We sell toys for babies and want a push-and-spin ball popper for children from six months. The child sits beside it, presses the top, and watches loose balls spin and jump behind a clear wall.

1. It works by hand alone, without batteries. The pressed part comes back by itself, and further presses add speed.
2. A slow push of 15 N, anywhere on the pressing face, works it through its full travel.
3. Each full press turns the moving display at least half a turn. The display runs on when the hand lifts.
4. There are at least five balls, each at least 24 mm across. A brisk press makes some jump while others run round.
5. It stands on a floor or table without being held, and does not tip when pressed down at the edge of the pressing face.
6. It fits our shelf box: at most 175 mm across and 210 mm high. It weighs at most 500 g.
7. It meets EN 71-1 and ASTM F963 for children under three, drop tests included. The balls never get out, and nothing comes off under a 90 N pull.
8. It survives an adult leaning on the top with a palm: 200 N.
9. A moving gap that admits a 5 mm finger probe must stay at least 12 mm open through the whole travel.
10. It is used upright indoors, and wiped clean.
11. We need 100,000 a year. This is a middle-priced toy: cost matters a good deal, but comes after safety.

---

**What the brief means in numbers**

A baby gives 15 N at most, and often off centre. An adult gives 200 N. The mechanism must run on the first and survive the second. Balls of this size are choking hazards, so the shell is a safety part.

**Design decisions**

1. **The shell stands still and the inside spins.** A top that spins as a whole would put moving walls under the child's hands. It would also be harder to start: a gram at the dome's 67 mm radius needs (67/50)² = 1.8 times the torque of one at the drum's 50 mm. So a fixed base, rim ring and clear dome enclose a drum, column and dish. The foot is 102 mm across and the knob 62 mm, so a downward push at the knob's edge stays inside the foot.

2. **A twisted steel strip turns the push into spin.** A rack would need a pinion of 18 / (0.75π) = 7.6 mm pitch diameter, plus a bevel pair to turn the axis upright. The strip needs only a nut. With a lead of 24 mm and a stroke of 18 mm it gives 18/24 = 0.75 turn. A 12 mm lead would double the turn but halve the torque from each newton, and the push must also start a ball. The strip is 6 x 2 mm. Over the 96 mm between stem slot and nut it buckles at about π² x 200,000 x 4 / 96² = 860 N. At 1 mm thick the same sum gives 107 N, below the palm load.

3. **The clutch drops in and lifts out by itself.** A fixed nut would drive the drum backwards on the return. Here the nut sits in an acetal disc with 12 ratchet teeth. The descending strip presses the disc into matching teeth in the lower column, and the rising strip lifts it 2 mm. The teeth are 1.2 mm high, so they clear by 0.8 mm and the drum coasts. At worst the next push loses 2 mm of drop (30°), one tooth (30°) and 6° of backlash. That leaves 204°, or 0.57 turn.

4. **The plunger is guided for crooked pushes.** The stem runs in the collar's throat and, by its flange, in a greased acetal spring cup. These guides are 30 mm apart at rest. With dry friction of 0.35 the stem would lock at 30 / (2 x 0.35) = 43 mm off centre, and the knob ends at 31 mm. Ribs in the cup run in notches of the flange and stop the stem turning. The flange also makes both stops: up against the collar, down on the cup's floor.

5. **The return spring hides inside the stem and cup.** It has 1 mm wire, 14 active coils and a mean diameter of 15.5 mm, so its rate is 80,000 / (8 x 15.5³ x 14) = 0.19 N/mm. Compressed 15 mm at rest and 33 mm at full stroke, it gives 2.9 and 6.3 N.

6. **The rotor stands on a pin.** A thrust ring round the column would rub at about 18 mm radius. The flat end of a 5 mm steel pin rubs at about 1.3 mm, with under a tenth of the drag. An acetal bush runs on the pin, and the cup's nose centres the column about halfway up. End float is 1 mm. Under 200 N the bush sees 200 / 12.6 mm² = 16 MPa. A pad under the pin, 0.3 mm off the table, then bears as the floor gives.

7. **Two tiers give two kinds of movement.** On one deck, racing balls would fall into the seats of the jumping ones. Two balls run on the spinning dish, and four lie on a fixed deck below. The gap between dish and dome is about 10 mm, so a 27 mm ball cannot change tier.

8. **Strikers kick the lower balls.** The deck has seven open seats through which a ball hangs. Two opposite ramps on the drum overlap a seated ball by 3.2 mm. With seven seats, one ramp is midway between seats when the other is under one, so a push starts one ball at a time. The ramps rise at 35°. A 0.2 s push turns the drum at 3.75 turns a second, so a ramp moves at 1.1 m/s and throws a ball at 1.1 x sin 35° x cos 35° = 0.52 m/s, about 14 mm high. It needs 9.6 mm to leave its seat. This ignores losses and must be tried.

9. **Screws hold what a child can pull.** Two join cap and stem, three join collar and cup through the dome, and four join base and ring. A 90 N pull on the knob puts 45 N on each knob screw, about 1 MPa of thread shear over 5 mm. All the heads lie inside the toy or deep in the base.

**Making 100,000 a year**

- Injection moulded ABS: base, ring, collar, deck, drum, columns, dish, stem, knob and ball halves. Walls are mostly 1.8 to 2 mm and drafted, for a straight pull.
- Injection moulded polycarbonate: the dome, which must be both clear and tough. Its gate hides on the flange under the ring.
- Injection moulded acetal: spring cup, clutch and pivot bush, which slide mostly on ABS or steel.
- Ball halves are welded ultrasonically, so there is no seam to prise open.
- The pivot is cold headed, with a knurled shank. The spring is coiled from spring steel wire.
- Bought: nine 2.9 x 9.5 thread-forming screws, and the strip, twisted, pierced and plated.

**Assembly, upside down in the dome**

1. Weld the balls. Press the bush into the drum and the pivot into the base.
2. Put the collar on the dome and the stem through it. Add knob base and cap, and screw them on from inside the stem.
3. Click in the strip. Add the spring and the greased cup, and screw the cup to the collar. Slip the rim ring over the dome.
4. Lay in two balls, the upper column and the dish.
5. Spin the clutch onto the greased strip. Cement on the lower column, which traps the dish.
6. Lay in four balls and the deck. Cement on the drum and try the drive.
7. Fit the base and drive its four screws.

**Check against the brief**

1. Hand power, return, added speed: provided by spring and clutch; to be tested.
2. 15 N anywhere: missed at the worst place. The spring takes 6.3 N. I estimate 10 N when a ramp starts under a ball and 11 N for a push near the edge, but both together can pass 15 N. Before release the return spring must be softer: its force has to be worked out from the push measured with both at once, and it must still lift the knob and the clutch. The model still has the stiffer spring.
3. Half a turn: met, 0.75 turn and 0.57 at worst. Running on is to be tested.
4. Balls: met in number and size, six of 27 mm. The jump and the run round the dish are to be tested.
5. Tipping: met for downward pushes.
6. Size and mass: met, 158 mm across, 199 mm high and 417 g.
7. Standards: to be tested, drops above all. Screw loads under 90 N are low.
8. 200 N palm: to be tested. Each cup screw carries 67 N at the lower stop under a central push, and the nearest one more under a push at the edge.
9. Finger gap: met. The knob's underside stays 24 mm above the collar. Its neck comes closest, over the collar's bead, where 31 - 18 = 13 mm stays open. This sets the stem's length: one 10 mm shorter would let the neck close to 3 mm. The neck overhangs the stem by only 2 mm and is bevelled to push a finger aside. The long stem gives a sideways tug a longer lever, which the pull and drop tests must cover.
10. Upright indoor use: met in layout. Held at 45°, two stacked lower balls can wedge under the dish, and the upper balls have little headroom. Babies will tip it, so this stays open: if the balls don't fall free once it stands upright, the space between deck, dish and dome must change before release. Wiping: met with a damp cloth, as the shell is closed but for the running gap round the stem, 0.25 mm a side at rest. The instructions must forbid soaking.
11. Volume: the processes suit it. Cost: not costed; pieces, moulds and assembly have to be priced before release.

design.py (build123d, millimetres) builds the pieces and their assembly, and ends with product, the parts list, where each made piece names the folder of its shop programs. Its other words: bodies: what moves as one, the first standing still; joins: how the copies of a body hold; joints: a tree, each at 0 in the pose drawn; after: joints that move first; lifts_off: kept on by its weight, or free to be pulled out; stops: copies that meet at the end of a range; loops: pins that close a linkage; followers: pushed along until they touch; springs: their two ends; order: each copy with the way it comes from, and how far; show: about six seconds of the product at work; set: formed after fitting; slack: loose by nature, but captive; yearly: how many are made in a year; spec: the ratings, loads, sizes and flows of such a product; lead: screwed in along its way.

FILE: design.py
"""Push-and-spin ball popper: a twisted strip and a drop clutch spin a rotor that kicks balls about in a clear dome."""
from math import cos, radians, sin, tan

from build123d import *


# Walls and fits
WALL, THIN, RIB, ROOT = 2, 1.8, 1.2, 0.5  # walls, ribs and the radius at their roots
DRAFT, LEAST_DRAFT = 1, 0.6
PLAY, GAP, LUG_GAP = 0.25, 0.1, 0.15  # a side: running fits; fixed seats; tabs and bosses
KEY_W, SPIGOT_H, NOTCH_H = 2, 3.5, 3  # keyed spigots between rotor and columns
LEAD_IN = 1.2  # chamfers on what is put together unseen

# Heights above the floor
SEAM_Z, DRUM_Z, DECK_Z, CROWN_Z, NECK_Z, KNOB_Z = 24, 43.5, 54.5, 128.5, 171.5, 179.5  # the neck stays 13 above the collar's bead
HUB_Z, STEM_Z = 85.5, 183.5  # the upper column's foot and the stem's top

# Housing
FOOT_R, FOOT_H, BOWL_R, KNEE_R, KNEE_Z, KNEE_ROUND = 51, 6, 78, 77, 16, 10
RING_R, RING_BORE_R, RING_H, RING_ROUND = 79, 68, 9, 8.5
DOME_R, DOME_H = 67.5, CROWN_Z - SEAM_Z
DOME_LINE = [(65.5, 50, 200), (60.5, 82, 60), (55, 94.5, 8), (45.5, 97.5, 6), (36.5, DOME_H, 3)]  # radius, height, rounding
COLLAR_R, COLLAR_TOP_R, COLLAR_H, BEAD_R, BEAD_H = 35, 25.5, 9, 16, 3
FLOOR_Z, STAND_W, BASE_RIBS, BASE_RIB_H = 3, 3, 6, 5  # the base's floor, standing ring and ribs
PAD_Z = 0.3  # a pad under the pivot, which a hard push brings down on the table
DOME_FLANGE_R, LEDGE_R, LEDGE_W, LIP_GAP = 72, 66, 1.5, 0.4  # the dome's flange, its ledge, and the play of the base's lip in the ring
SCREW_D, SCREW_L, HEAD_D, HEAD_H, PILOT_D, BOSS_D = 2.9, 9.5, 5.5, 2.4, 2.3, 6.2  # ISO 7049 ST2.9 screw and its boss
SCREWS, SCREW_R, SCREW_AT = 3, 23, 90  # cup to collar
RIM_SCREWS, RIM_SCREW_R, RIM_SCREW_AT, RIM_BOSS_Z = 4, 71.5, 35, 21  # base to rim ring, sunk in the bowl's underside
KNOB_SCREWS, KNOB_SCREW_R = 2, 5.9  # stem to knob cap, from inside the stem

# Plunger
STROKE = 18
KNOB_R, KNOB_SIDE, KNOB_H, DIMPLE_R, DIMPLE_H = 31, 4, 19.5, 2, 0.6
STEM_R, FLARE_R, FLARE_H = 11, 13, 2.5
KNOB_RIBS, KNOB_RIB_W = 6, 1.4
SLEEVE_H, FLANGE_R, FLANGE_H, GUIDES = 16, 13.5, 3, 4  # from the collar's throat to its flange, the stem is guided over 30
STRIP_W, STRIP_T, STRIP_L, STRIP_EDGE, LEAD = 6, 2, 115, 0.5, 24
FLAT_L, EYE_D, EYE_DOWN = 20, 3.2, 16  # the strip's plain, pierced end
SLOT_H, CATCH_T, BARB, BARB_H = 8, 1.4, 0.7, 2.2  # the stem's slot for that end, and the catch that enters its eye
CATCH_TAPER = 3  # the catch widens toward its root, and the mould shuts off along its sides
SPRING_D, WIRE_D, COILS, SPRING_FREE = 16.5, 1, 14, 99
CUP_FLANGE_R, CUP_FLANGE_T, NOSE_R, NOSE_H, PERCH_H = 27.5, 2.8, 5.25, 8, 3

# Rotor, columns, dish and clutch
DRUM_R = 50
DRUM_H = 29.5
COLUMN_R, LOWER_R = 19, 18.25
UPPER_H, JOURNAL_H, DISH_SEAT_T = 36.5, 6, 1.5  # the upper column, its bearing, and the dish's ring under it
DISH_R, DISH_FLOOR, DISH_RIM, DISH_LIP, DISH_ROUND = 49.5, 9, 13.5, 2.5, 80
STRIKER_R, STRIKER_H, STRIKER_TOP, STRIKER_RAMP = 46.5, 5, 3, 35
PIVOT_D, PIVOT_UP, PIVOT_DOWN, PIVOT_COLLAR_D, PIVOT_COLLAR_H, PIVOT_GRIP = 5, 11, 7, 7.5, 1.5, 0.05
PIVOT_Z, PIVOT_BOSS_D, WELL_R, HUB_T, END_FLOAT = 11, 9, 13.5, 2.8, 1
BUSH_D, BUSH_BORE, BUSH_DEPTH, BUSH_GRIP, FUNNEL = 8.5, 5.3, 5, 0.1, 3
CLUTCH_R, CLUTCH_T, CLUTCH_NECK, CLUTCH_LIFT, NUT_H, BACKLASH = 13.5, 2.5, 5.5, 2, 6, 6  # backlash in degrees
TEETH, TOOTH_R, TOOTH_W, TOOTH_L, TOOTH_H, TOOTH_LAND = 12, 11.5, 3, 3, 1.2, 0.8  # ratchet

# Deck and balls
DECK_R, DECK_SKIRT, DECK_LEAN, DECK_BORE_R, MOUND_R, MOUND_H = 61.5, 6.5, 2.5, 20, 28, 4
LEGS, WINDOW_W, WINDOW_SLANT, DECK_AT = 3, 57, 31, -70
TAB_W, TAB_R = 20, 68  # a tab on each leg, trapped under the dome's flange
SEATS, SEAT_R, MOUTH_D, THROAT_D, SEAT_H, MOUTH_ROUND, TRACK_W = 7, 42.5, 25.5, 23, 7.5, 1.5, 6.5
BALL_R = 13.5
BALL_WALL, LAP_H, DIRECTOR_W, DIRECTOR_H = 2.1, 1.2, 0.6, 0.4  # the welded lap and its energy director
SEATED_Z, LYING_Z, DISH_BALL_R, DISH_BALL_Z = DECK_Z + 3.9, DECK_Z + BALL_R, 33, 109.1

# Worked out
CUP_Z, FLANGE_Z = CROWN_Z - WALL, CROWN_Z - SLEEVE_H
SPRING_Z = FLANGE_Z - FLANGE_H - STROKE
SPRING_L = STEM_Z - SLOT_H - SPRING_Z
STEM_H, CUP_DEPTH = STEM_Z - FLANGE_Z, CUP_Z - SPRING_Z
PERCH_R = SPRING_D / 2 - WIRE_D - PLAY
STRIP_BORE_R = STRIP_W / 2 + PLAY + GAP
BARB_DOWN = EYE_DOWN - BARB_H / 2
CATCH_W = KEY_W + 2 * (BARB_DOWN - SLOT_H) * tan(radians(CATCH_TAPER))
LOWER_H, LEG_H = HUB_Z - DISH_SEAT_T - DRUM_Z, DECK_Z - SEAM_Z + WALL
SPIGOT_R = LOWER_R - THIN - GAP
THRUST_H = SPRING_Z - WALL - END_FLOAT - HUB_Z
CLUTCH_Z = SPRING_Z - WALL - NOSE_H - CLUTCH_LIFT - CLUTCH_T
RATCHET_H = CLUTCH_Z - TOOTH_H - DRUM_Z
PIVOT_TOP = PIVOT_Z + PIVOT_UP
PIVOT_SECTION = [(0, -PIVOT_DOWN), (PIVOT_D / 2, -PIVOT_DOWN, 0.4), (PIVOT_D / 2, 0), (PIVOT_COLLAR_D / 2, 0, 0.3),
                 (PIVOT_COLLAR_D / 2, PIVOT_COLLAR_H, 0.3), (PIVOT_D / 2, PIVOT_COLLAR_H, 0.3),
                 (PIVOT_D / 2, PIVOT_UP, 0.5), (0, PIVOT_UP)]
TWIST = 360 / LEAD  # degrees of the rotor for each mm of the knob
ROTOR_AT = DECK_AT + 180 / SEATS
NUT_AT = SCREW_AT - ROTOR_AT - TWIST * (STEM_Z - FLAT_L - (CLUTCH_Z + CLUTCH_T - NUT_H))
UP = (Align.CENTER, Align.CENTER, Align.MIN)


def lean(height, angle=DRAFT):
    return abs(height) * tan(radians(angle))


def stem_r(z):
    """The tapered stem's radius at a height above the floor, with the knob up."""
    return STEM_R + (NECK_Z - z) * tan(radians(DRAFT))


def section(*corners):
    """A polygon; a third number rounds that corner."""
    with BuildSketch() as sketch:
        Polygon(*[corner[:2] for corner in corners], align=None)
        for x, y, radius in (corner for corner in corners if len(corner) == 3):
            fillet(sketch.vertices().sort_by_distance((x, y))[0], radius)
    return sketch.sketch


def revolved(*corners, mode=Mode.ADD):
    """Revolves a half section of (radius, height) corners about z."""
    revolve(Plane.XZ * section(*corners), Axis.Z, mode=mode)


def tube(inner, outer, root, tip, mode=Mode.ADD):
    """A ring wall, drafted from its root to its tip."""
    draft = lean(tip - root, LEAST_DRAFT)
    revolved((inner, root), (outer, root), (outer - draft, tip), (inner + draft, tip), mode=mode)


def ribs(count, inner, outer, width, root, tip, start=0, mode=Mode.ADD):
    """Radial ribs or keys, or the notches that take them, drafted from root to tip."""
    with BuildSketch(Plane.XY.offset(root)) as plan:
        with PolarLocations((inner + outer) / 2, count, start):
            Rectangle(outer - inner, width)
    extrude(plan.sketch, tip - root, taper=LEAST_DRAFT, mode=mode)


def bosses(count, radius, root, tip, depth, start=0):
    """A circle of hanging screw bosses, with their pilot holes."""
    with Locations((0, 0, tip)), PolarLocations(radius, count, start):
        Cone(BOSS_D / 2 - lean(root - tip, LEAST_DRAFT), BOSS_D / 2, root - tip, align=UP)
        Cone((PILOT_D + GAP) / 2, (PILOT_D + GAP) / 2 - lean(depth, LEAST_DRAFT), depth, align=UP, mode=Mode.SUBTRACT)


def ratchet(plane):
    """Crown teeth on a plane: a square flank that drives, and a ramp behind it."""
    tooth = Plane.YZ.offset(TOOTH_R) * section((0, 0), (TOOTH_L, 0), (TOOTH_LAND, TOOTH_H), (0, TOOTH_H)).face()
    extrude([plane * place * tooth for place in PolarLocations(0, TEETH).local_locations], TOOTH_W / 2, both=True)


def make_base():
    lip_r, well_r, well_h = RING_R - WALL - LIP_GAP, HEAD_D / 2 + PLAY, RIM_BOSS_Z - WALL
    bowl = [(0, FLOOR_Z - WALL), (FOOT_R - STAND_W - 1, FLOOR_Z - WALL), (FOOT_R - STAND_W, 0), (FOOT_R, 0, 1.5), (FOOT_R + 0.5, FOOT_H, 1),
            (KNEE_R, KNEE_Z, KNEE_ROUND), (BOWL_R, SEAM_Z)]
    with BuildPart() as base:
        revolved(*bowl, (lip_r, SEAM_Z), (lip_r - 0.2, SEAM_Z + WALL), (lip_r - RIB, SEAM_Z + WALL),  # the lip centres the ring
                 (KNEE_R - 1.8, KNEE_Z + 1.4, KNEE_ROUND - WALL), (FOOT_R - 1.4, FOOT_H + 1.4, 2), (FOOT_R - THIN, FLOOR_Z, 1), (0, FLOOR_Z))
        tube(LEDGE_R, LEDGE_R + LEDGE_W, KNEE_Z - 3, SEAM_Z)
        fillet(base.edges(Select.LAST).filter_by(GeomType.CIRCLE).filter_by_position(Axis.Z, 0, KNEE_Z), ROOT)
        with BuildPart():  # wells for the screws
            with PolarLocations(RIM_SCREW_R, RIM_SCREWS, RIM_SCREW_AT - DECK_AT):
                Cone(well_r + THIN + lean(RIM_BOSS_Z), well_r + THIN, RIM_BOSS_Z, align=UP)
            revolved(*bowl, (0, SEAM_Z), mode=Mode.INTERSECT)
        with PolarLocations(RIM_SCREW_R, RIM_SCREWS, RIM_SCREW_AT - DECK_AT):
            Cone(well_r + lean(well_h), well_r, well_h, align=UP, mode=Mode.SUBTRACT)
            Cylinder(SCREW_D / 2 + PLAY, RIM_BOSS_Z, align=UP, mode=Mode.SUBTRACT)
        ribs(LEGS, LEDGE_R - 2, TAB_R, TAB_W + 2 * LUG_GAP, SEAM_Z, SEAM_Z - WALL, mode=Mode.SUBTRACT)
        ribs(BASE_RIBS, PIVOT_D / 2 + 0.5, FOOT_R - 1, RIB, FLOOR_Z, FLOOR_Z + BASE_RIB_H)
        with Locations((0, 0, FLOOR_Z)):  # the pivot's boss
            Cone(PIVOT_BOSS_D / 2 + lean(PIVOT_Z), PIVOT_BOSS_D / 2, PIVOT_Z - FLOOR_Z, align=UP)
            Cylinder((PIVOT_D - PIVOT_GRIP) / 2, PIVOT_Z - FLOOR_Z, align=UP, mode=Mode.SUBTRACT)
        tube(PIVOT_BOSS_D / 2 - RIB, PIVOT_BOSS_D / 2, FLOOR_Z - WALL, PAD_Z)
    return base.part


def make_rim_ring():  # screwed to the base; its inner skirt bears on the dome's flange, and its bosses key it
    draft = lean(RING_H)
    with BuildPart() as ring:
        revolved((RING_R, 0), (RING_R - draft, RING_H, RING_ROUND), (RING_BORE_R + draft, RING_H, 1.5), (RING_BORE_R, WALL),
                 (RING_BORE_R + RIB, WALL), (RING_BORE_R + RIB + draft, RING_H - WALL, 0.8),
                 (RING_R - WALL - draft, RING_H - WALL, RING_ROUND - WALL), (RING_R - WALL, 0))
        bosses(RIM_SCREWS, RIM_SCREW_R, RING_H - THIN, RIM_BOSS_Z - SEAM_Z, SCREW_L, RIM_SCREW_AT)
    return ring.part


def make_dome():
    with BuildPart() as dome:
        with BuildSketch(Plane.XZ):
            with BuildLine():
                FilletPolyline((DOME_R, 0), *[row[:2] for row in DOME_LINE], (FLANGE_R + 1, DOME_H), radius=[row[2] for row in DOME_LINE])
                offset(amount=WALL, side=Side.LEFT)
            make_face()
            split(bisect_by=Plane.XZ, keep=Keep.BOTTOM)
        revolve(axis=Axis.Z)
        tube(DOME_R - WALL / 2, DOME_FLANGE_R, WALL, 0)
        fillet(dome.edges().filter_by_position(Axis.Z, WALL - GAP, WALL + GAP).sort_by(SortBy.LENGTH)[-2], ROOT)
        with Locations((0, 0, WALL)), PolarLocations(RIM_SCREW_R, RIM_SCREWS, RIM_SCREW_AT - DECK_AT):  # notches for the ring's bosses
            Hole(BOSS_D / 2 + PLAY, WALL)
        with Locations((0, 0, DOME_H)), PolarLocations(SCREW_R, SCREWS, SCREW_AT - DECK_AT):  # the collar's bosses pass here
            Hole(BOSS_D / 2 + LUG_GAP, WALL)
    return dome.part


def make_collar():
    top, ceiling, sleeve_r = COLLAR_H + BEAD_H, COLLAR_H - WALL, FLANGE_R + 2 * GAP
    with BuildPart() as collar:
        revolved((stem_r(FLANGE_Z) + 2 * PLAY, -SLEEVE_H), (stem_r(CROWN_Z + top) + PLAY, top, 1), (BEAD_R - 0.5, top, 2.4), (BEAD_R, COLLAR_H),
                 (COLLAR_TOP_R, COLLAR_H, 3), (COLLAR_R, 1, 1), (COLLAR_R, 0), (COLLAR_R - WALL, 0), (COLLAR_TOP_R - 0.7, ceiling, 1),
                 (BEAD_R - 0.5, ceiling, 1), (BEAD_R - 1, COLLAR_H + 0.5, 0.4), (sleeve_r + lean(SLEEVE_H + COLLAR_H, LEAST_DRAFT), COLLAR_H + 0.5, 0.4),
                 (sleeve_r, -SLEEVE_H))  # the throat guides the stem; the sleeve centres the cup and stops the stem's flange
        bosses(SCREWS, SCREW_R, ceiling + 0.5, -WALL, ceiling + WALL)
    return collar.part


def make_spring_cup():  # greased, it guides the stem's flange and stops it; its nose is the column's upper bearing and stops the lifted clutch
    bore, draft, under = FLANGE_R + PLAY, lean(CUP_DEPTH, LEAST_DRAFT), -CUP_DEPTH - WALL
    tip, tip_r = under - NOSE_H, NOSE_R - lean(NOSE_H, LEAST_DRAFT)
    with BuildPart() as cup:
        revolved((bore + draft, 0), (CUP_FLANGE_R, 0), (CUP_FLANGE_R, -CUP_FLANGE_T), (bore + THIN + draft, -CUP_FLANGE_T, 0.8), (bore + THIN, under, WALL),
                 (NOSE_R, under, ROOT), (tip_r, tip + LEAD_IN), (STRIP_BORE_R + 1, tip), (STRIP_BORE_R, tip),
                 (STRIP_BORE_R + lean(NOSE_H + WALL), -CUP_DEPTH, 1), (bore, -CUP_DEPTH, PLAY))
        tube(PERCH_R - RIB, PERCH_R, -CUP_DEPTH, PERCH_H - CUP_DEPTH)
        ribs(GUIDES, stem_r(FLANGE_Z) + GAP + PLAY, bore + 1, KEY_W, -CUP_DEPTH, FLANGE_Z - CUP_Z - PLAY, 180 / GUIDES)
        with Locations(Plane(origin=(0, 0, -CUP_FLANGE_T), x_dir=(1, 0, 0), z_dir=(0, 0, -1))), PolarLocations(SCREW_R, SCREWS):
            CounterBoreHole(SCREW_D / 2 + PLAY, HEAD_D / 2 + PLAY, CUP_FLANGE_T - WALL, CUP_FLANGE_T)
    return cup.part


def make_stem():
    top_r, foot_r, bottom, cheek = stem_r(STEM_Z), stem_r(FLANGE_Z), -STEM_H - FLANGE_H, STRIP_T / 2 + GAP
    with BuildPart() as stem:
        revolved((0, 0), (top_r, 0, ROOT), (foot_r, -STEM_H, PLAY), (FLANGE_R, -STEM_H), (FLANGE_R, bottom, ROOT),
                 (foot_r - THIN, bottom), (top_r - THIN, -WALL, PLAY), (0, -WALL))
        ribs(GUIDES, foot_r + GAP, FLANGE_R + 1, KEY_W + 2 * PLAY, -STEM_H, bottom, 180 / GUIDES, Mode.SUBTRACT)
        ribs(GUIDES, STRIP_T, top_r - 1, RIB, -WALL, -SLOT_H, 180 / GUIDES)  # the spring bears on these webs
        with BuildSketch(Plane.XY.offset(-WALL)):  # the slotted boss takes the strip's torque
            RectangleRounded(STRIP_W + 2 * THIN, STRIP_T + 2 * THIN, THIN)
        extrude(amount=WALL - SLOT_H, taper=DRAFT)
        with BuildSketch(Plane.XY.offset(-SLOT_H)):
            RectangleRounded(STRIP_W + 2 * GAP, 2 * cheek, STRIP_EDGE)
        extrude(amount=SLOT_H, taper=-LEAST_DRAFT, mode=Mode.SUBTRACT)
        with PolarLocations(KNOB_SCREW_R, KNOB_SCREWS, 90):
            Hole(SCREW_D / 2 + PLAY, WALL)
        with BuildPart():  # the catch keeps the strip from dropping
            with BuildSketch(Plane.YZ):
                add(section((cheek, -SLOT_H), (cheek, -BARB_DOWN), (cheek - BARB, -BARB_DOWN), (cheek - BARB, -BARB_DOWN - ROOT),
                            (cheek, -BARB_DOWN - BARB_H), (cheek + CATCH_T - PLAY, -BARB_DOWN - BARB_H), (cheek + CATCH_T, -SLOT_H)))
            extrude(amount=CATCH_W, both=True)
            with BuildSketch(Plane.XY.offset(-SLOT_H)):
                Rectangle(CATCH_W, STRIP_W)
            extrude(amount=SLOT_H - BARB_DOWN - BARB_H, taper=CATCH_TAPER, mode=Mode.INTERSECT)
    return stem.part


def make_knob_base():  # its neck is a socket on the stem, with a bevel that pushes a finger aside; its floor pushes the strip
    rim_r, rim_z, floor = KNOB_R - RIB - PLAY - GAP, KNOB_Z - NECK_Z, STEM_Z - NECK_Z
    with BuildPart() as knob:
        revolved((STEM_R + GAP, 0), (STEM_R + GAP + ROOT, 0), (FLARE_R, FLARE_H, 3), (FLARE_R + lean(floor), floor, 1.5), (rim_r - 1, rim_z), (rim_r, rim_z),
                 (rim_r, rim_z + WALL), (rim_r - 0.9, rim_z + WALL), (FLARE_R + 1, floor + WALL, 3), (0, floor + WALL), (0, floor),
                 (stem_r(STEM_Z) + GAP, floor, ROOT))
        with Locations((0, 0, floor + WALL)), PolarLocations(KNOB_SCREW_R, KNOB_SCREWS, 90):  # the cap's bosses pass here
            Hole(BOSS_D / 2 + LUG_GAP, WALL)
    return knob.part


def make_knob_cap():
    crown_r, crown_h, stem_top = KNOB_R - lean(KNOB_SIDE), KNOB_H - KNOB_SIDE, STEM_Z - KNOB_Z

    def crown(inset, mode):
        with BuildSketch(Plane.XZ) as quarter, Locations((0, KNOB_SIDE)):
            Ellipse(crown_r - inset, crown_h - inset)
            Rectangle(KNOB_R, KNOB_H, align=Align.MIN, mode=Mode.INTERSECT)
        revolve(quarter.sketch, Axis.Z, mode=mode)

    with BuildPart() as cap:
        crown(0, Mode.ADD)
        crown(WALL, Mode.SUBTRACT)
        with BuildPart():  # ribs lead a blow on the crown into the stem, and clamp the knob base on it
            ribs(KNOB_RIBS // 2, -KNOB_R, KNOB_R, KNOB_RIB_W, KNOB_H, stem_top + WALL, 90)
            bosses(KNOB_SCREWS, KNOB_SCREW_R, KNOB_H, stem_top, KNOB_H - stem_top - WALL - 1, 90)
            crown(WALL / 2, Mode.INTERSECT)
        revolved((KNOB_R - RIB, 0), (KNOB_R, 0, 0.6), (crown_r, KNOB_SIDE), (crown_r - WALL, KNOB_SIDE),
                 (KNOB_R - WALL, WALL), (KNOB_R - RIB, WALL))  # the rim's step takes the knob base
        with Locations((0, 0, KNOB_H - DIMPLE_H)):
            Sphere((DIMPLE_R**2 / DIMPLE_H + DIMPLE_H) / 2, align=UP, mode=Mode.SUBTRACT)
    return cap.part


def make_drive_strip():  # twisted flat steel wire, as sold for spinning tops
    with BuildPart() as strip:
        with BuildSketch(Plane.XY.offset(-FLAT_L)) as wire:
            RectangleRounded(STRIP_W, STRIP_T, STRIP_EDGE)
        extrude(amount=FLAT_L)
        add(Solid.extrude_linear_with_rotation(wire.sketch.face(), (0, 0, -FLAT_L), (0, 0, FLAT_L - STRIP_L), (STRIP_L - FLAT_L) * TWIST))
        with Locations(Plane.XZ), Locations((0, -EYE_DOWN)):
            Cylinder(EYE_D / 2, STRIP_T, mode=Mode.SUBTRACT)
    return strip.part


def make_spring():
    with BuildPart() as spring:
        with BuildSketch():
            Circle(SPRING_D / 2)
            Circle(SPRING_D / 2 - WIRE_D, mode=Mode.SUBTRACT)
        extrude(amount=SPRING_L)
    return spring.part


def make_clutch():  # the greased strip presses it into the column's teeth going down, and lifts it clear going up
    foot = Plane.XY.offset(CLUTCH_T - NUT_H).rotated((0, 0, NUT_AT))
    # A flight of the nut: the face that the strip drives has the strip's own twist; its back draws straight
    with BuildPart() as flight:
        with BuildSketch(foot.rotated((0, 0, BACKLASH)), mode=Mode.PRIVATE) as flank, Locations((0, STRIP_T / 2)):
            Rectangle(2 * NOSE_R, NOSE_R, align=(Align.CENTER, Align.MIN))
        add(Solid.extrude_linear_with_rotation(flank.sketch.face(), foot.origin, (0, 0, NUT_H), NUT_H * TWIST))
        with BuildSketch(foot), Locations((0, STRIP_T / 2 + PLAY)):
            Rectangle(2 * NOSE_R, NOSE_R, align=(Align.CENTER, Align.MIN))
        extrude(amount=NUT_H, taper=DRAFT, mode=Mode.INTERSECT)
        revolved((0, -NUT_H), (NOSE_R - 1, -NUT_H), (NOSE_R - 1, CLUTCH_T), (0, CLUTCH_T - 2 * LEAD_IN), mode=Mode.INTERSECT)
    with BuildPart() as clutch:
        revolved((STRIP_BORE_R + lean(NUT_H), CLUTCH_T), (CLUTCH_R, CLUTCH_T), (CLUTCH_R, 0), (NOSE_R, 0), (NOSE_R - lean(CLUTCH_NECK), LEAD_IN - CLUTCH_NECK),
                 (STRIP_BORE_R + 1, -CLUTCH_NECK), (STRIP_BORE_R + lean(CLUTCH_NECK), -CLUTCH_NECK), (STRIP_BORE_R, CLUTCH_T - NUT_H))
        ratchet(Plane((0, 0, 0), x_dir=(1, 0, 0), z_dir=(0, 0, -1)))
        with PolarLocations(0, 2):
            add(flight.part)
    return clutch.part

def make_upper_column():  # its floor is the upper bearing and closes the clutch's chamber
    top_r, bore, journal = COLUMN_R + lean(UPPER_H - DISH_FLOOR, LEAST_DRAFT), NOSE_R + PLAY, THRUST_H - JOURNAL_H
    foot_r = COLUMN_R - lean(DISH_FLOOR, LEAST_DRAFT)
    with BuildPart() as column:
        revolved((foot_r - LEAD_IN, 0), (foot_r, LEAD_IN), (top_r, UPPER_H), (top_r - 1, UPPER_H), (top_r - THIN, UPPER_H - LEAD_IN), (foot_r - THIN, WALL, 0.8),
                 (bore + WALL + ROOT, WALL), (bore + WALL, THRUST_H), (bore + LEAD_IN, THRUST_H),  # bearing sleeve with a funnel
                 (bore + lean(JOURNAL_H, LEAST_DRAFT), THRUST_H - LEAD_IN), (bore, journal), (bore + THIN - lean(journal), journal), (bore + THIN, 0))
        tube(SPIGOT_R - THIN, SPIGOT_R, 0, -DISH_SEAT_T - SPIGOT_H)
        ribs(2, SPIGOT_R - 3, SPIGOT_R + 1, KEY_W + 2 * GAP, -DISH_SEAT_T - SPIGOT_H, 0, 90, Mode.SUBTRACT)
    return column.part


def make_dish():  # its hub cups the upper column, and is keyed and trapped between the columns
    knee_r, knee_z, bore = (DISH_R + COLUMN_R) / 2, DISH_FLOOR + 0.7, COLUMN_R + GAP
    foot_r = bore - lean(DISH_FLOOR, LEAST_DRAFT)
    with BuildPart() as dish:
        revolved((SPIGOT_R + GAP, 0), (SPIGOT_R + GAP, -DISH_SEAT_T), (LOWER_R, -DISH_SEAT_T), (foot_r + THIN, LEAD_IN, 3), (bore + THIN, DISH_FLOOR - WALL, 1),
                 (knee_r, knee_z - WALL, DISH_ROUND), (DISH_R, DISH_RIM - DISH_LIP, 1), (DISH_R, DISH_RIM, 1),
                 (knee_r, knee_z, DISH_ROUND - WALL), (bore, DISH_FLOOR), (foot_r, LEAD_IN), (foot_r - LEAD_IN, 0))
        ribs(2, SPIGOT_R - THIN, SPIGOT_R + 1, KEY_W, 0, -DISH_SEAT_T, 90)
    return dish.part


def make_lower_column():  # its partition carries the ratchet and centres the clutch's neck
    foot_r, bore, under = LOWER_R + lean(LOWER_H, LEAST_DRAFT), LOWER_R - THIN, RATCHET_H - WALL
    with BuildPart() as column:
        revolved((foot_r - THIN, 0), (foot_r - lean(NOTCH_H), 0), (foot_r, NOTCH_H), (LOWER_R, LOWER_H), (bore, LOWER_H),
                 (bore - lean(LOWER_H - RATCHET_H, LEAST_DRAFT), RATCHET_H, ROOT), (NOSE_R + PLAY, RATCHET_H, ROOT), (NOSE_R + PLAY, under),
                 (foot_r - THIN - lean(under, LEAST_DRAFT), under, ROOT))
        ratchet(Plane.XY.offset(RATCHET_H))
        ribs(2, bore - THIN, bore + 1, KEY_W, RATCHET_H, LOWER_H - 0.5, 90)
        ribs(2, bore - 1, COLUMN_R + 1, KEY_W + 2 * GAP, 0, NOTCH_H, 90, Mode.SUBTRACT)
    return column.part


def make_rotor():
    thrust, bore, foot_r = PIVOT_TOP + WALL - DRUM_Z, (BUSH_D - BUSH_GRIP) / 2, DRUM_R + lean(DRUM_H)
    spigot_r = LOWER_R + lean(LOWER_H, LEAST_DRAFT) - THIN - GAP
    ramp = STRIKER_TOP / 2 + STRIKER_H / tan(radians(STRIKER_RAMP))
    with BuildPart() as rotor:
        revolved((DRUM_R, 0, 1.5), (foot_r, -DRUM_H), (foot_r - THIN, -DRUM_H), (DRUM_R - THIN, -WALL, 0.5),
                 (2 * WELL_R, -WALL), (WELL_R + 1, -HUB_T, 1), (bore + WALL, thrust), (bore + THIN, thrust - BUSH_DEPTH),  # hollow hub and the bush's seat
                 (bore, thrust - BUSH_DEPTH, ROOT), (bore, thrust), (0, thrust), (0, thrust + WALL), (bore + 0.5, thrust + WALL, 1), (WELL_R - 0.3, 0, 1.5))
        tube(spigot_r - THIN, spigot_r, 0, SPIGOT_H)
        ribs(2, spigot_r - 1, LOWER_R, KEY_W, 0, NOTCH_H - 0.5, 90)
        with BuildPart():  # two opposite strikers
            with BuildSketch(Plane.YZ):
                add(section((-ramp, 0), (ramp, 0), (STRIKER_TOP / 2, STRIKER_H, 2), (-STRIKER_TOP / 2, STRIKER_H, 2)))
            extrude(amount=DRUM_R, both=True)
            tube(STRIKER_R - THIN / 2, STRIKER_R + THIN / 2, 0, STRIKER_H + 1, Mode.INTERSECT)
    return rotor.part


def make_pivot_bush():  # pressed into the rotor and greased, it stands on the pivot; its funnel finds the pivot as the base goes on
    bore, mouth = BUSH_BORE / 2, -BUSH_DEPTH - FUNNEL
    with BuildPart() as bush:
        revolved((0, 0), (0, WALL), (BUSH_D / 2, WALL, ROOT), (BUSH_D / 2, -BUSH_DEPTH + ROOT), (bore + FUNNEL + 1, mouth + 1), (bore + FUNNEL + 1, mouth),
                 (bore + FUNNEL, mouth), (bore + lean(BUSH_DEPTH, LEAST_DRAFT), -BUSH_DEPTH, 1), (bore, 0, PLAY))
    return bush.part


def make_pivot():  # its knurled shank is pressed into the base; the bush stands on its flat end
    with BuildPart() as pivot:
        revolved(*PIVOT_SECTION)
    return pivot.part


def make_deck():
    foot_r = DECK_R + lean(LEG_H, DECK_LEAN)
    sill = WINDOW_W / 2 + lean(LEG_H - DECK_SKIRT, WINDOW_SLANT)
    with BuildPart() as seat_wall:
        revolved((0, -SEAT_H), (THROAT_D / 2 + THIN, -SEAT_H), (MOUTH_D / 2 + THIN - 0.3, -WALL, ROOT), (MOUTH_D / 2 + THIN + ROOT, -WALL), (0, -ROOT))
    with BuildPart() as seat_hole:
        revolved((0, -SEAT_H), (THROAT_D / 2, -SEAT_H), (MOUTH_D / 2, 0, MOUTH_ROUND), (MOUTH_D / 2 + THIN, 0), (0, WALL))
    with BuildPart() as deck:
        revolved((DECK_BORE_R, MOUND_H - WALL), (DECK_BORE_R, MOUND_H, 0.6), (MOUND_R - 2.5, MOUND_H - 1, 6), (MOUND_R, 0), (DECK_R, 0, 2.5), (foot_r, -LEG_H),
                 (foot_r - WALL, -LEG_H), (DECK_R - WALL, -WALL, 0.6), (MOUND_R - 1, -WALL), (MOUND_R - 3.5, MOUND_H - 2.8, 4))
        for leg in range(LEGS):
            with BuildSketch(Plane.YZ.rotated((0, 0, (leg + 0.5) * 360 / LEGS))):
                add(section((-sill, -LEG_H), (sill, -LEG_H), (WINDOW_W / 2, -DECK_SKIRT, 4), (-WINDOW_W / 2, -DECK_SKIRT, 4)))
            extrude(amount=TAB_R, mode=Mode.SUBTRACT)
        ribs(LEGS, foot_r - THIN, TAB_R, TAB_W, -LEG_H, WALL - LEG_H)
        with PolarLocations(SEAT_R, SEATS):
            add(seat_wall.part)
            add(seat_hole.part, mode=Mode.SUBTRACT)
        tube(STRIKER_R - TRACK_W / 2, STRIKER_R + TRACK_W / 2, -SEAT_H, -WALL, Mode.SUBTRACT)  # the strikers' track notches the seats
    return deck.part


def hollow_hemisphere():
    Sphere(BALL_R)
    Sphere(BALL_R - BALL_WALL, mode=Mode.SUBTRACT)
    split(bisect_by=Plane.XY)


def make_ball_cap():
    with BuildPart() as cap:
        hollow_hemisphere()
        Cylinder(BALL_R - BALL_WALL / 2, LAP_H, align=UP, mode=Mode.SUBTRACT)  # rebate of the welded lap
    return cap.part


def make_ball_cup(welded=True):  # its tongue is moulded with play and an energy director, whose melt fills that play
    inner, outer = BALL_R - BALL_WALL, BALL_R - BALL_WALL / 2 - (0 if welded else GAP)
    middle = (inner + outer) / 2
    with BuildPart() as cup:
        hollow_hemisphere()
        tube(inner, outer, 0, -LAP_H)
        if not welded:
            revolved((middle - DIRECTOR_W / 2, -LAP_H), (middle + DIRECTOR_W / 2, -LAP_H), (middle, -LAP_H - DIRECTOR_H))
    return cup.part


def make_screw():
    with BuildPart() as screw:
        revolved((0, -SCREW_L), (0.3, -SCREW_L), (SCREW_D / 2, 2.3 - SCREW_L), (SCREW_D / 2, 0), (HEAD_D / 2, 0), (HEAD_D / 2, HEAD_H, 1), (0, HEAD_H))
    return screw.part


def ball_at(radius, bearing, z, tilt, toward):
    """A ball's place, with its cap tilted from upright toward a bearing."""
    return Pos(radius * cos(radians(bearing)), radius * sin(radians(bearing)), z) * Rot(0, 0, toward) * Rot(0, tilt, 0)


# Each ball: its two welded halves, and where it lies
SEATED = {"left": DECK_AT + 5 * 360 / SEATS, "right": DECK_AT + 2 * 360 / SEATS}
LYING, RACING = ["rear", "rear left"], ["upper right", "upper left"]
BALLS = {
    "left": ("Orange ball cap-1", "Blue ball cup-1", ball_at(SEAT_R, SEATED["left"], SEATED_Z, 38, 5)),
    "rear": ("Orange ball cap-2", "Blue ball cup-2", ball_at(42, 109, LYING_Z, 80, 210)),
    "rear left": ("Green ball cap-1", "Blue ball cup-3", ball_at(41, 149, LYING_Z - 0.4, 70, 50)),
    "upper left": ("Green ball cap-2", "Blue ball cup-4", ball_at(DISH_BALL_R, 142, DISH_BALL_Z, 80, -100)),
    "right": ("Red ball cap-1", "Yellow ball cup-1", ball_at(SEAT_R, SEATED["right"], SEATED_Z, 32, 72)),
    "upper right": ("Red ball cap-2", "Yellow ball cup-2", ball_at(DISH_BALL_R, 37, DISH_BALL_Z, 90, -50)),
}
CENTRE = {name: place.position for name, (_, _, place) in BALLS.items()}

if __name__ == "__main__":
    ball_cap, ball_cup, screw = make_ball_cap(), make_ball_cup(), make_screw()
    flip = Rot(180, 0, 0)
    on_deck, on_screws, on_rotor = (Rot(0, 0, angle) for angle in (DECK_AT, SCREW_AT, ROTOR_AT))
    assembly = Compound(children=[
        on_deck * make_base(),  # Base-1
        Pos(0, 0, PIVOT_Z) * make_pivot(),  # Pivot-1
        Pos(0, 0, DECK_Z) * on_deck * make_deck(),  # Deck-1
        Pos(0, 0, SEAM_Z) * on_deck * make_dome(),  # Dome-1
        Pos(0, 0, SEAM_Z) * make_rim_ring(),  # Rim ring-1
        Pos(0, 0, CROWN_Z) * on_screws * make_collar(),  # Collar-1
        Pos(0, 0, CUP_Z) * on_screws * make_spring_cup(),  # Spring cup-1
        *[Pos(0, 0, CUP_Z - WALL) * on_screws * place * flip * screw for place in PolarLocations(SCREW_R, SCREWS)],  # Screw
        *[Pos(0, 0, STEM_Z - WALL) * on_screws * place * flip * screw for place in PolarLocations(KNOB_SCREW_R, KNOB_SCREWS, 90)],  # Screw
        *[Pos(0, 0, RIM_BOSS_Z - WALL) * place * flip * screw for place in PolarLocations(RIM_SCREW_R, RIM_SCREWS, RIM_SCREW_AT)],  # Screw
        Pos(0, 0, SPRING_Z) * make_spring(),  # Spring-1
        Pos(0, 0, STEM_Z) * on_screws * make_stem(),  # Stem-1
        Pos(0, 0, STEM_Z) * on_screws * make_drive_strip(),  # Drive strip-1
        Pos(0, 0, NECK_Z) * on_screws * make_knob_base(),  # Knob base-1
        Pos(0, 0, KNOB_Z) * on_screws * make_knob_cap(),  # Knob cap-1
        Pos(0, 0, CLUTCH_Z) * on_rotor * make_clutch(),  # Clutch-1
        Pos(0, 0, DRUM_Z) * on_rotor * make_rotor(),  # Rotor-1
        Pos(0, 0, PIVOT_TOP) * make_pivot_bush(),  # Pivot bush-1
        Pos(0, 0, DRUM_Z) * on_rotor * make_lower_column(),  # Lower column-1
        Pos(0, 0, HUB_Z) * on_rotor * make_dish(),  # Dish-1
        Pos(0, 0, HUB_Z) * on_rotor * make_upper_column(),  # Upper column-1
        *[place * ball_cap for cap, _, place in BALLS.values() if "Orange" in cap],  # Orange ball cap
        *[place * ball_cap for cap, _, place in BALLS.values() if "Green" in cap],  # Green ball cap
        *[place * ball_cap for cap, _, place in BALLS.values() if "Red" in cap],  # Red ball cap
        *[place * flip * ball_cup for _, cup, place in BALLS.values() if "Blue" in cup],  # Blue ball cup
        *[place * flip * ball_cup for _, cup, place in BALLS.values() if "Yellow" in cup],  # Yellow ball cup
    ])

HOP, SWING, TAKE_OFF = 22, 6, 40  # flight of the seated balls (mm) and the lying ones (degrees); the striker's lead (degrees)
# One push and return, as (knob down, clutch lift, rotor angle, seconds); the rotor coasts while the rising strip holds the clutch up.
CYCLE_TURN, RISE = 720, STROKE - CLUTCH_LIFT
CYCLE = [*[(STROKE * k / 4, 0, STROKE * TWIST * k / 4, 0.24) for k in (1, 2, 3, 4)], (RISE, CLUTCH_LIFT, 295, 0.09),
         *[(RISE * (1 - k / 7), CLUTCH_LIFT, 295 + 65 * k, 0.26) for k in range(1, 8)]]


def pose(down, lift, angle):
    """The joints at one moment. A seated ball takes off as a striker nears its seat, and flies for some half turns."""
    def flight(start, half_turns):
        return abs(sin(radians(max(angle - start, 0) / half_turns)))

    return {"push": down, "freewheel.slide": lift, "freewheel.turn": (down + lift) * TWIST - angle,
            **{f"{name} pops": HOP * flight((SEATED[name] - ROTOR_AT - TAKE_OFF) % 180, n) for n, name in enumerate(SEATED, 2)},
            **{f"{name} bounces": SWING * flight(90 * n, n) for n, name in enumerate(LYING, 2)},
            **{f"{name} races": 0.6 * angle for name in RACING}}


BLUE, GREEN, YELLOW, RED, ORANGE = "#3f97dc plastic", "#86cf3a plastic", "#e8c81e plastic", "#dc281c plastic", "#f8802c plastic"
ABOVE, BELOW = [0, 0, 1], [0, 0, -1]
FIXINGS = [f"Screw-{n + 1}" for n in range(SCREWS + KNOB_SCREWS + RIM_SCREWS)]
CUP_FIXINGS, KNOB_FIXINGS, RIM_FIXINGS = FIXINGS[:SCREWS], FIXINGS[SCREWS:-RIM_SCREWS], FIXINGS[-RIM_SCREWS:]
product = {
    "name": "Push-and-spin ball popper",
    "yearly": 100000,
    "pieces": {
        "Base": {"folder": "base", "material": "ABS", "finish": GREEN},
        "Pivot": {"folder": "pivot", "material": "cold-heading steel C10C", "finish": "nickel"},
        "Deck": {"folder": "deck", "material": "ABS", "finish": YELLOW},
        "Dome": {"folder": "dome", "material": "PC", "finish": "clear"},
        "Rim ring": {"folder": "rim_ring", "material": "ABS", "finish": BLUE},
        "Collar": {"folder": "collar", "material": "ABS", "finish": RED},
        "Spring cup": {"folder": "spring_cup", "material": "acetal (POM)", "finish": RED},
        "Screw": {"bought": "TAPPING 2.9x9.5"},
        "Spring": {"folder": "spring", "material": "spring steel", "finish": "zinc steel"},
        "Stem": {"folder": "stem", "material": "ABS", "finish": BLUE},
        "Drive strip": {"bought": f"twisted flat steel wire {STRIP_W} x {STRIP_T} x {STRIP_L}, lead {LEAD}, nickel plated, one end plain and pierced",
                        "material": "steel C45", "finish": "nickel"},
        "Knob base": {"folder": "knob_base", "material": "ABS", "finish": BLUE},
        "Knob cap": {"folder": "knob_cap", "material": "ABS", "finish": BLUE},
        "Clutch": {"folder": "clutch", "material": "acetal (POM)", "finish": "white plastic"},
        "Pivot bush": {"folder": "pivot_bush", "material": "acetal (POM)", "finish": "white plastic"},
        "Rotor": {"folder": "rotor", "material": "ABS", "finish": BLUE},
        "Lower column": {"folder": "lower_column", "material": "ABS", "finish": GREEN},
        "Dish": {"folder": "dish", "material": "ABS", "finish": GREEN},
        "Upper column": {"folder": "upper_column", "material": "ABS", "finish": YELLOW},
        "Orange ball cap": {"folder": "ball_cap", "material": "ABS", "finish": ORANGE},
        "Green ball cap": {"folder": "ball_cap", "material": "ABS", "finish": GREEN},
        "Red ball cap": {"folder": "ball_cap", "material": "ABS", "finish": RED},
        "Blue ball cup": {"folder": "ball_cup", "material": "ABS", "finish": BLUE, "set": True},
        "Yellow ball cup": {"folder": "ball_cup", "material": "ABS", "finish": YELLOW, "set": True},
    },
    "bodies": {
        "housing": ["Base-1"],
        "plunger": ["Stem-1", "Drive strip-1", "Knob base-1", "Knob cap-1", *KNOB_FIXINGS],
        "clutch": ["Clutch-1"],
        "rotor": ["Rotor-1", "Pivot bush-1", "Lower column-1", "Dish-1", "Upper column-1"],
        **{f"{name} ball": [cap, cup] for name, (cap, cup, _) in BALLS.items()},
    },
    # The welds are ultrasonic; the glue is solvent cement
    "joins": [
        ["Pivot-1", "Base-1", "press"],
        ["Pivot bush-1", "Rotor-1", "press"],
        ["Drive strip-1", "Stem-1", "snap"],
        ["Lower column-1", "Rotor-1", "glue"],
        ["Upper column-1", "Lower column-1", "glue"],
        *[[cap, cup, "weld"] for cap, cup, _ in BALLS.values()],
    ],
    "joints": [
        {"name": "push", "type": "slide", "on": "housing", "moves": "plunger", "at": [0, 0, CROWN_Z], "axis": BELOW,
         "range": [0, STROKE], "after": {"freewheel.slide": 0}},
        {"name": "twist", "type": "screw", "on": "plunger", "moves": "clutch", "at": [0, 0, CLUTCH_Z], "axis": ABOVE,
         "pitch": LEAD, "range": [0, (STROKE + CLUTCH_LIFT) * TWIST]},
        {"name": "freewheel", "type": "turn-slide", "on": "clutch", "moves": "rotor", "at": [0, 0, CLUTCH_Z], "axis": BELOW,
         "range": {"slide": [0, CLUTCH_LIFT]}, "after": {"push": 0, "freewheel.slide": CLUTCH_LIFT}},
        *[{"name": f"{name} pops", "type": "slide", "on": "housing", "moves": f"{name} ball", "at": CENTRE[name], "axis": ABOVE,
           "range": [0, HOP], "lifts_off": True} for name in SEATED],
        *[{"name": f"{name} bounces", "type": "hinge", "on": "housing", "moves": f"{name} ball", "at": CENTRE[name].rotate(Axis.Z, 180),
           "axis": CENTRE[name].cross(Vector(ABOVE)).normalized(), "range": [0, SWING], "slack": True} for name in LYING],
        *[{"name": f"{name} races", "type": "hinge", "on": "housing", "moves": f"{name} ball", "at": [0, 0, DISH_BALL_Z], "axis": ABOVE,
           "slack": True} for name in RACING],
    ],
    # The rotor's two bearings: on the pivot, and round the cup's nose
    "loops": [{"between": ["rotor", "housing"], "at": [0, 0, z], "axis": ABOVE} for z in (PIVOT_TOP - BUSH_DEPTH / 2, HUB_Z)],
    "stops": [
        {"joint": "push", "at": 0, "between": ["Stem-1", "Collar-1"]},
        {"joint": "push", "at": STROKE, "between": ["Stem-1", "Spring cup-1"]},
        {"joint": "freewheel.slide", "at": 0, "between": ["Clutch-1", "Lower column-1"]},
        {"joint": "freewheel.slide", "at": CLUTCH_LIFT, "between": ["Clutch-1", "Spring cup-1"]},
    ],
    "followers": [{"joint": f"{name} pops", "between": [BALLS[name][1], "Rotor-1"], "toward": -1} for name in SEATED],
    "springs": [{"copy": "Spring-1", "from": ["housing", [0, 0, SPRING_Z]], "to": ["plunger", [0, 0, SPRING_Z + SPRING_L]]}],
    # The toy is built upside down, in the dome; the drive can be tried before the base is screwed on
    "order": [
        *[{"group": name, "steps": [{"put": [cup]}, {"put": [cap], "from": place.z_axis.direction, "travel": 10}]} for name, (cap, cup, place) in BALLS.items()],
        {"group": "drum", "steps": [{"put": ["Rotor-1"]}, {"put": ["Pivot bush-1"], "from": BELOW, "travel": 20}]},
        {"group": "foot", "steps": [{"put": ["Base-1"]}, {"put": ["Pivot-1"], "from": ABOVE, "travel": 30}]},
        {"put": ["Dome-1"]},
        {"put": ["Collar-1"], "from": ABOVE, "travel": 25},
        {"put": ["Stem-1"], "from": BELOW, "travel": 170},
        {"put": ["Knob base-1"], "from": ABOVE, "travel": 20},
        {"put": ["Knob cap-1"], "from": ABOVE, "travel": 20},
        {"put": KNOB_FIXINGS, "from": BELOW, "travel": 170},
        {"put": ["Drive strip-1"], "from": BELOW, "travel": 170},
        {"put": ["Spring-1"], "from": BELOW, "travel": 160},
        {"put": ["Spring cup-1"], "from": BELOW, "travel": 110},
        {"put": CUP_FIXINGS, "from": BELOW, "travel": 115},
        {"put": ["Rim ring-1"], "from": ABOVE, "travel": 185},
        *[{"put": [f"@{name}"], "from": BELOW, "travel": 105} for name in RACING],
        {"put": ["Upper column-1"], "from": BELOW, "travel": 105},
        {"put": ["Dish-1"], "from": BELOW, "travel": 80},
        {"put": ["Clutch-1"], "from": BELOW, "travel": 60, "lead": LEAD, "at": [0, 0, CLUTCH_Z]},
        {"put": ["Lower column-1"], "from": BELOW, "travel": 70},
        *[{"put": [f"@{name}"], "from": BELOW, "travel": 65} for name in [*SEATED, *LYING]],
        {"put": ["Deck-1"], "from": BELOW, "travel": 45},
        {"put": ["@drum"], "from": BELOW, "travel": 35},
        {"put": ["@foot"], "from": BELOW, "travel": 20},
        {"put": RIM_FIXINGS, "from": BELOW, "travel": 35},
    ],
    "show": [{"move": pose(down, lift, start + angle), "seconds": seconds, "steady": True} for start in (0, CYCLE_TURN) for down, lift, angle, seconds in CYCLE],
    "spec": {
        "size": [2 * RING_R, 2 * RING_R, KNOB_Z + KNOB_H],
        "grams": 417,
        "work": [{"drive": "push", "by": "hand", "out": "twist", "travel": STROKE * TWIST}],  # less what the clutch needs to reach a tooth
        "loads": [{"on": "Knob cap-1", "newtons": 90, "way": ABOVE},  # EN 71-1 tension
                  {"joint": "push", "newtons": 200}],  # an adult's palm, which is more than the 110 N of EN 71-1
    },
}
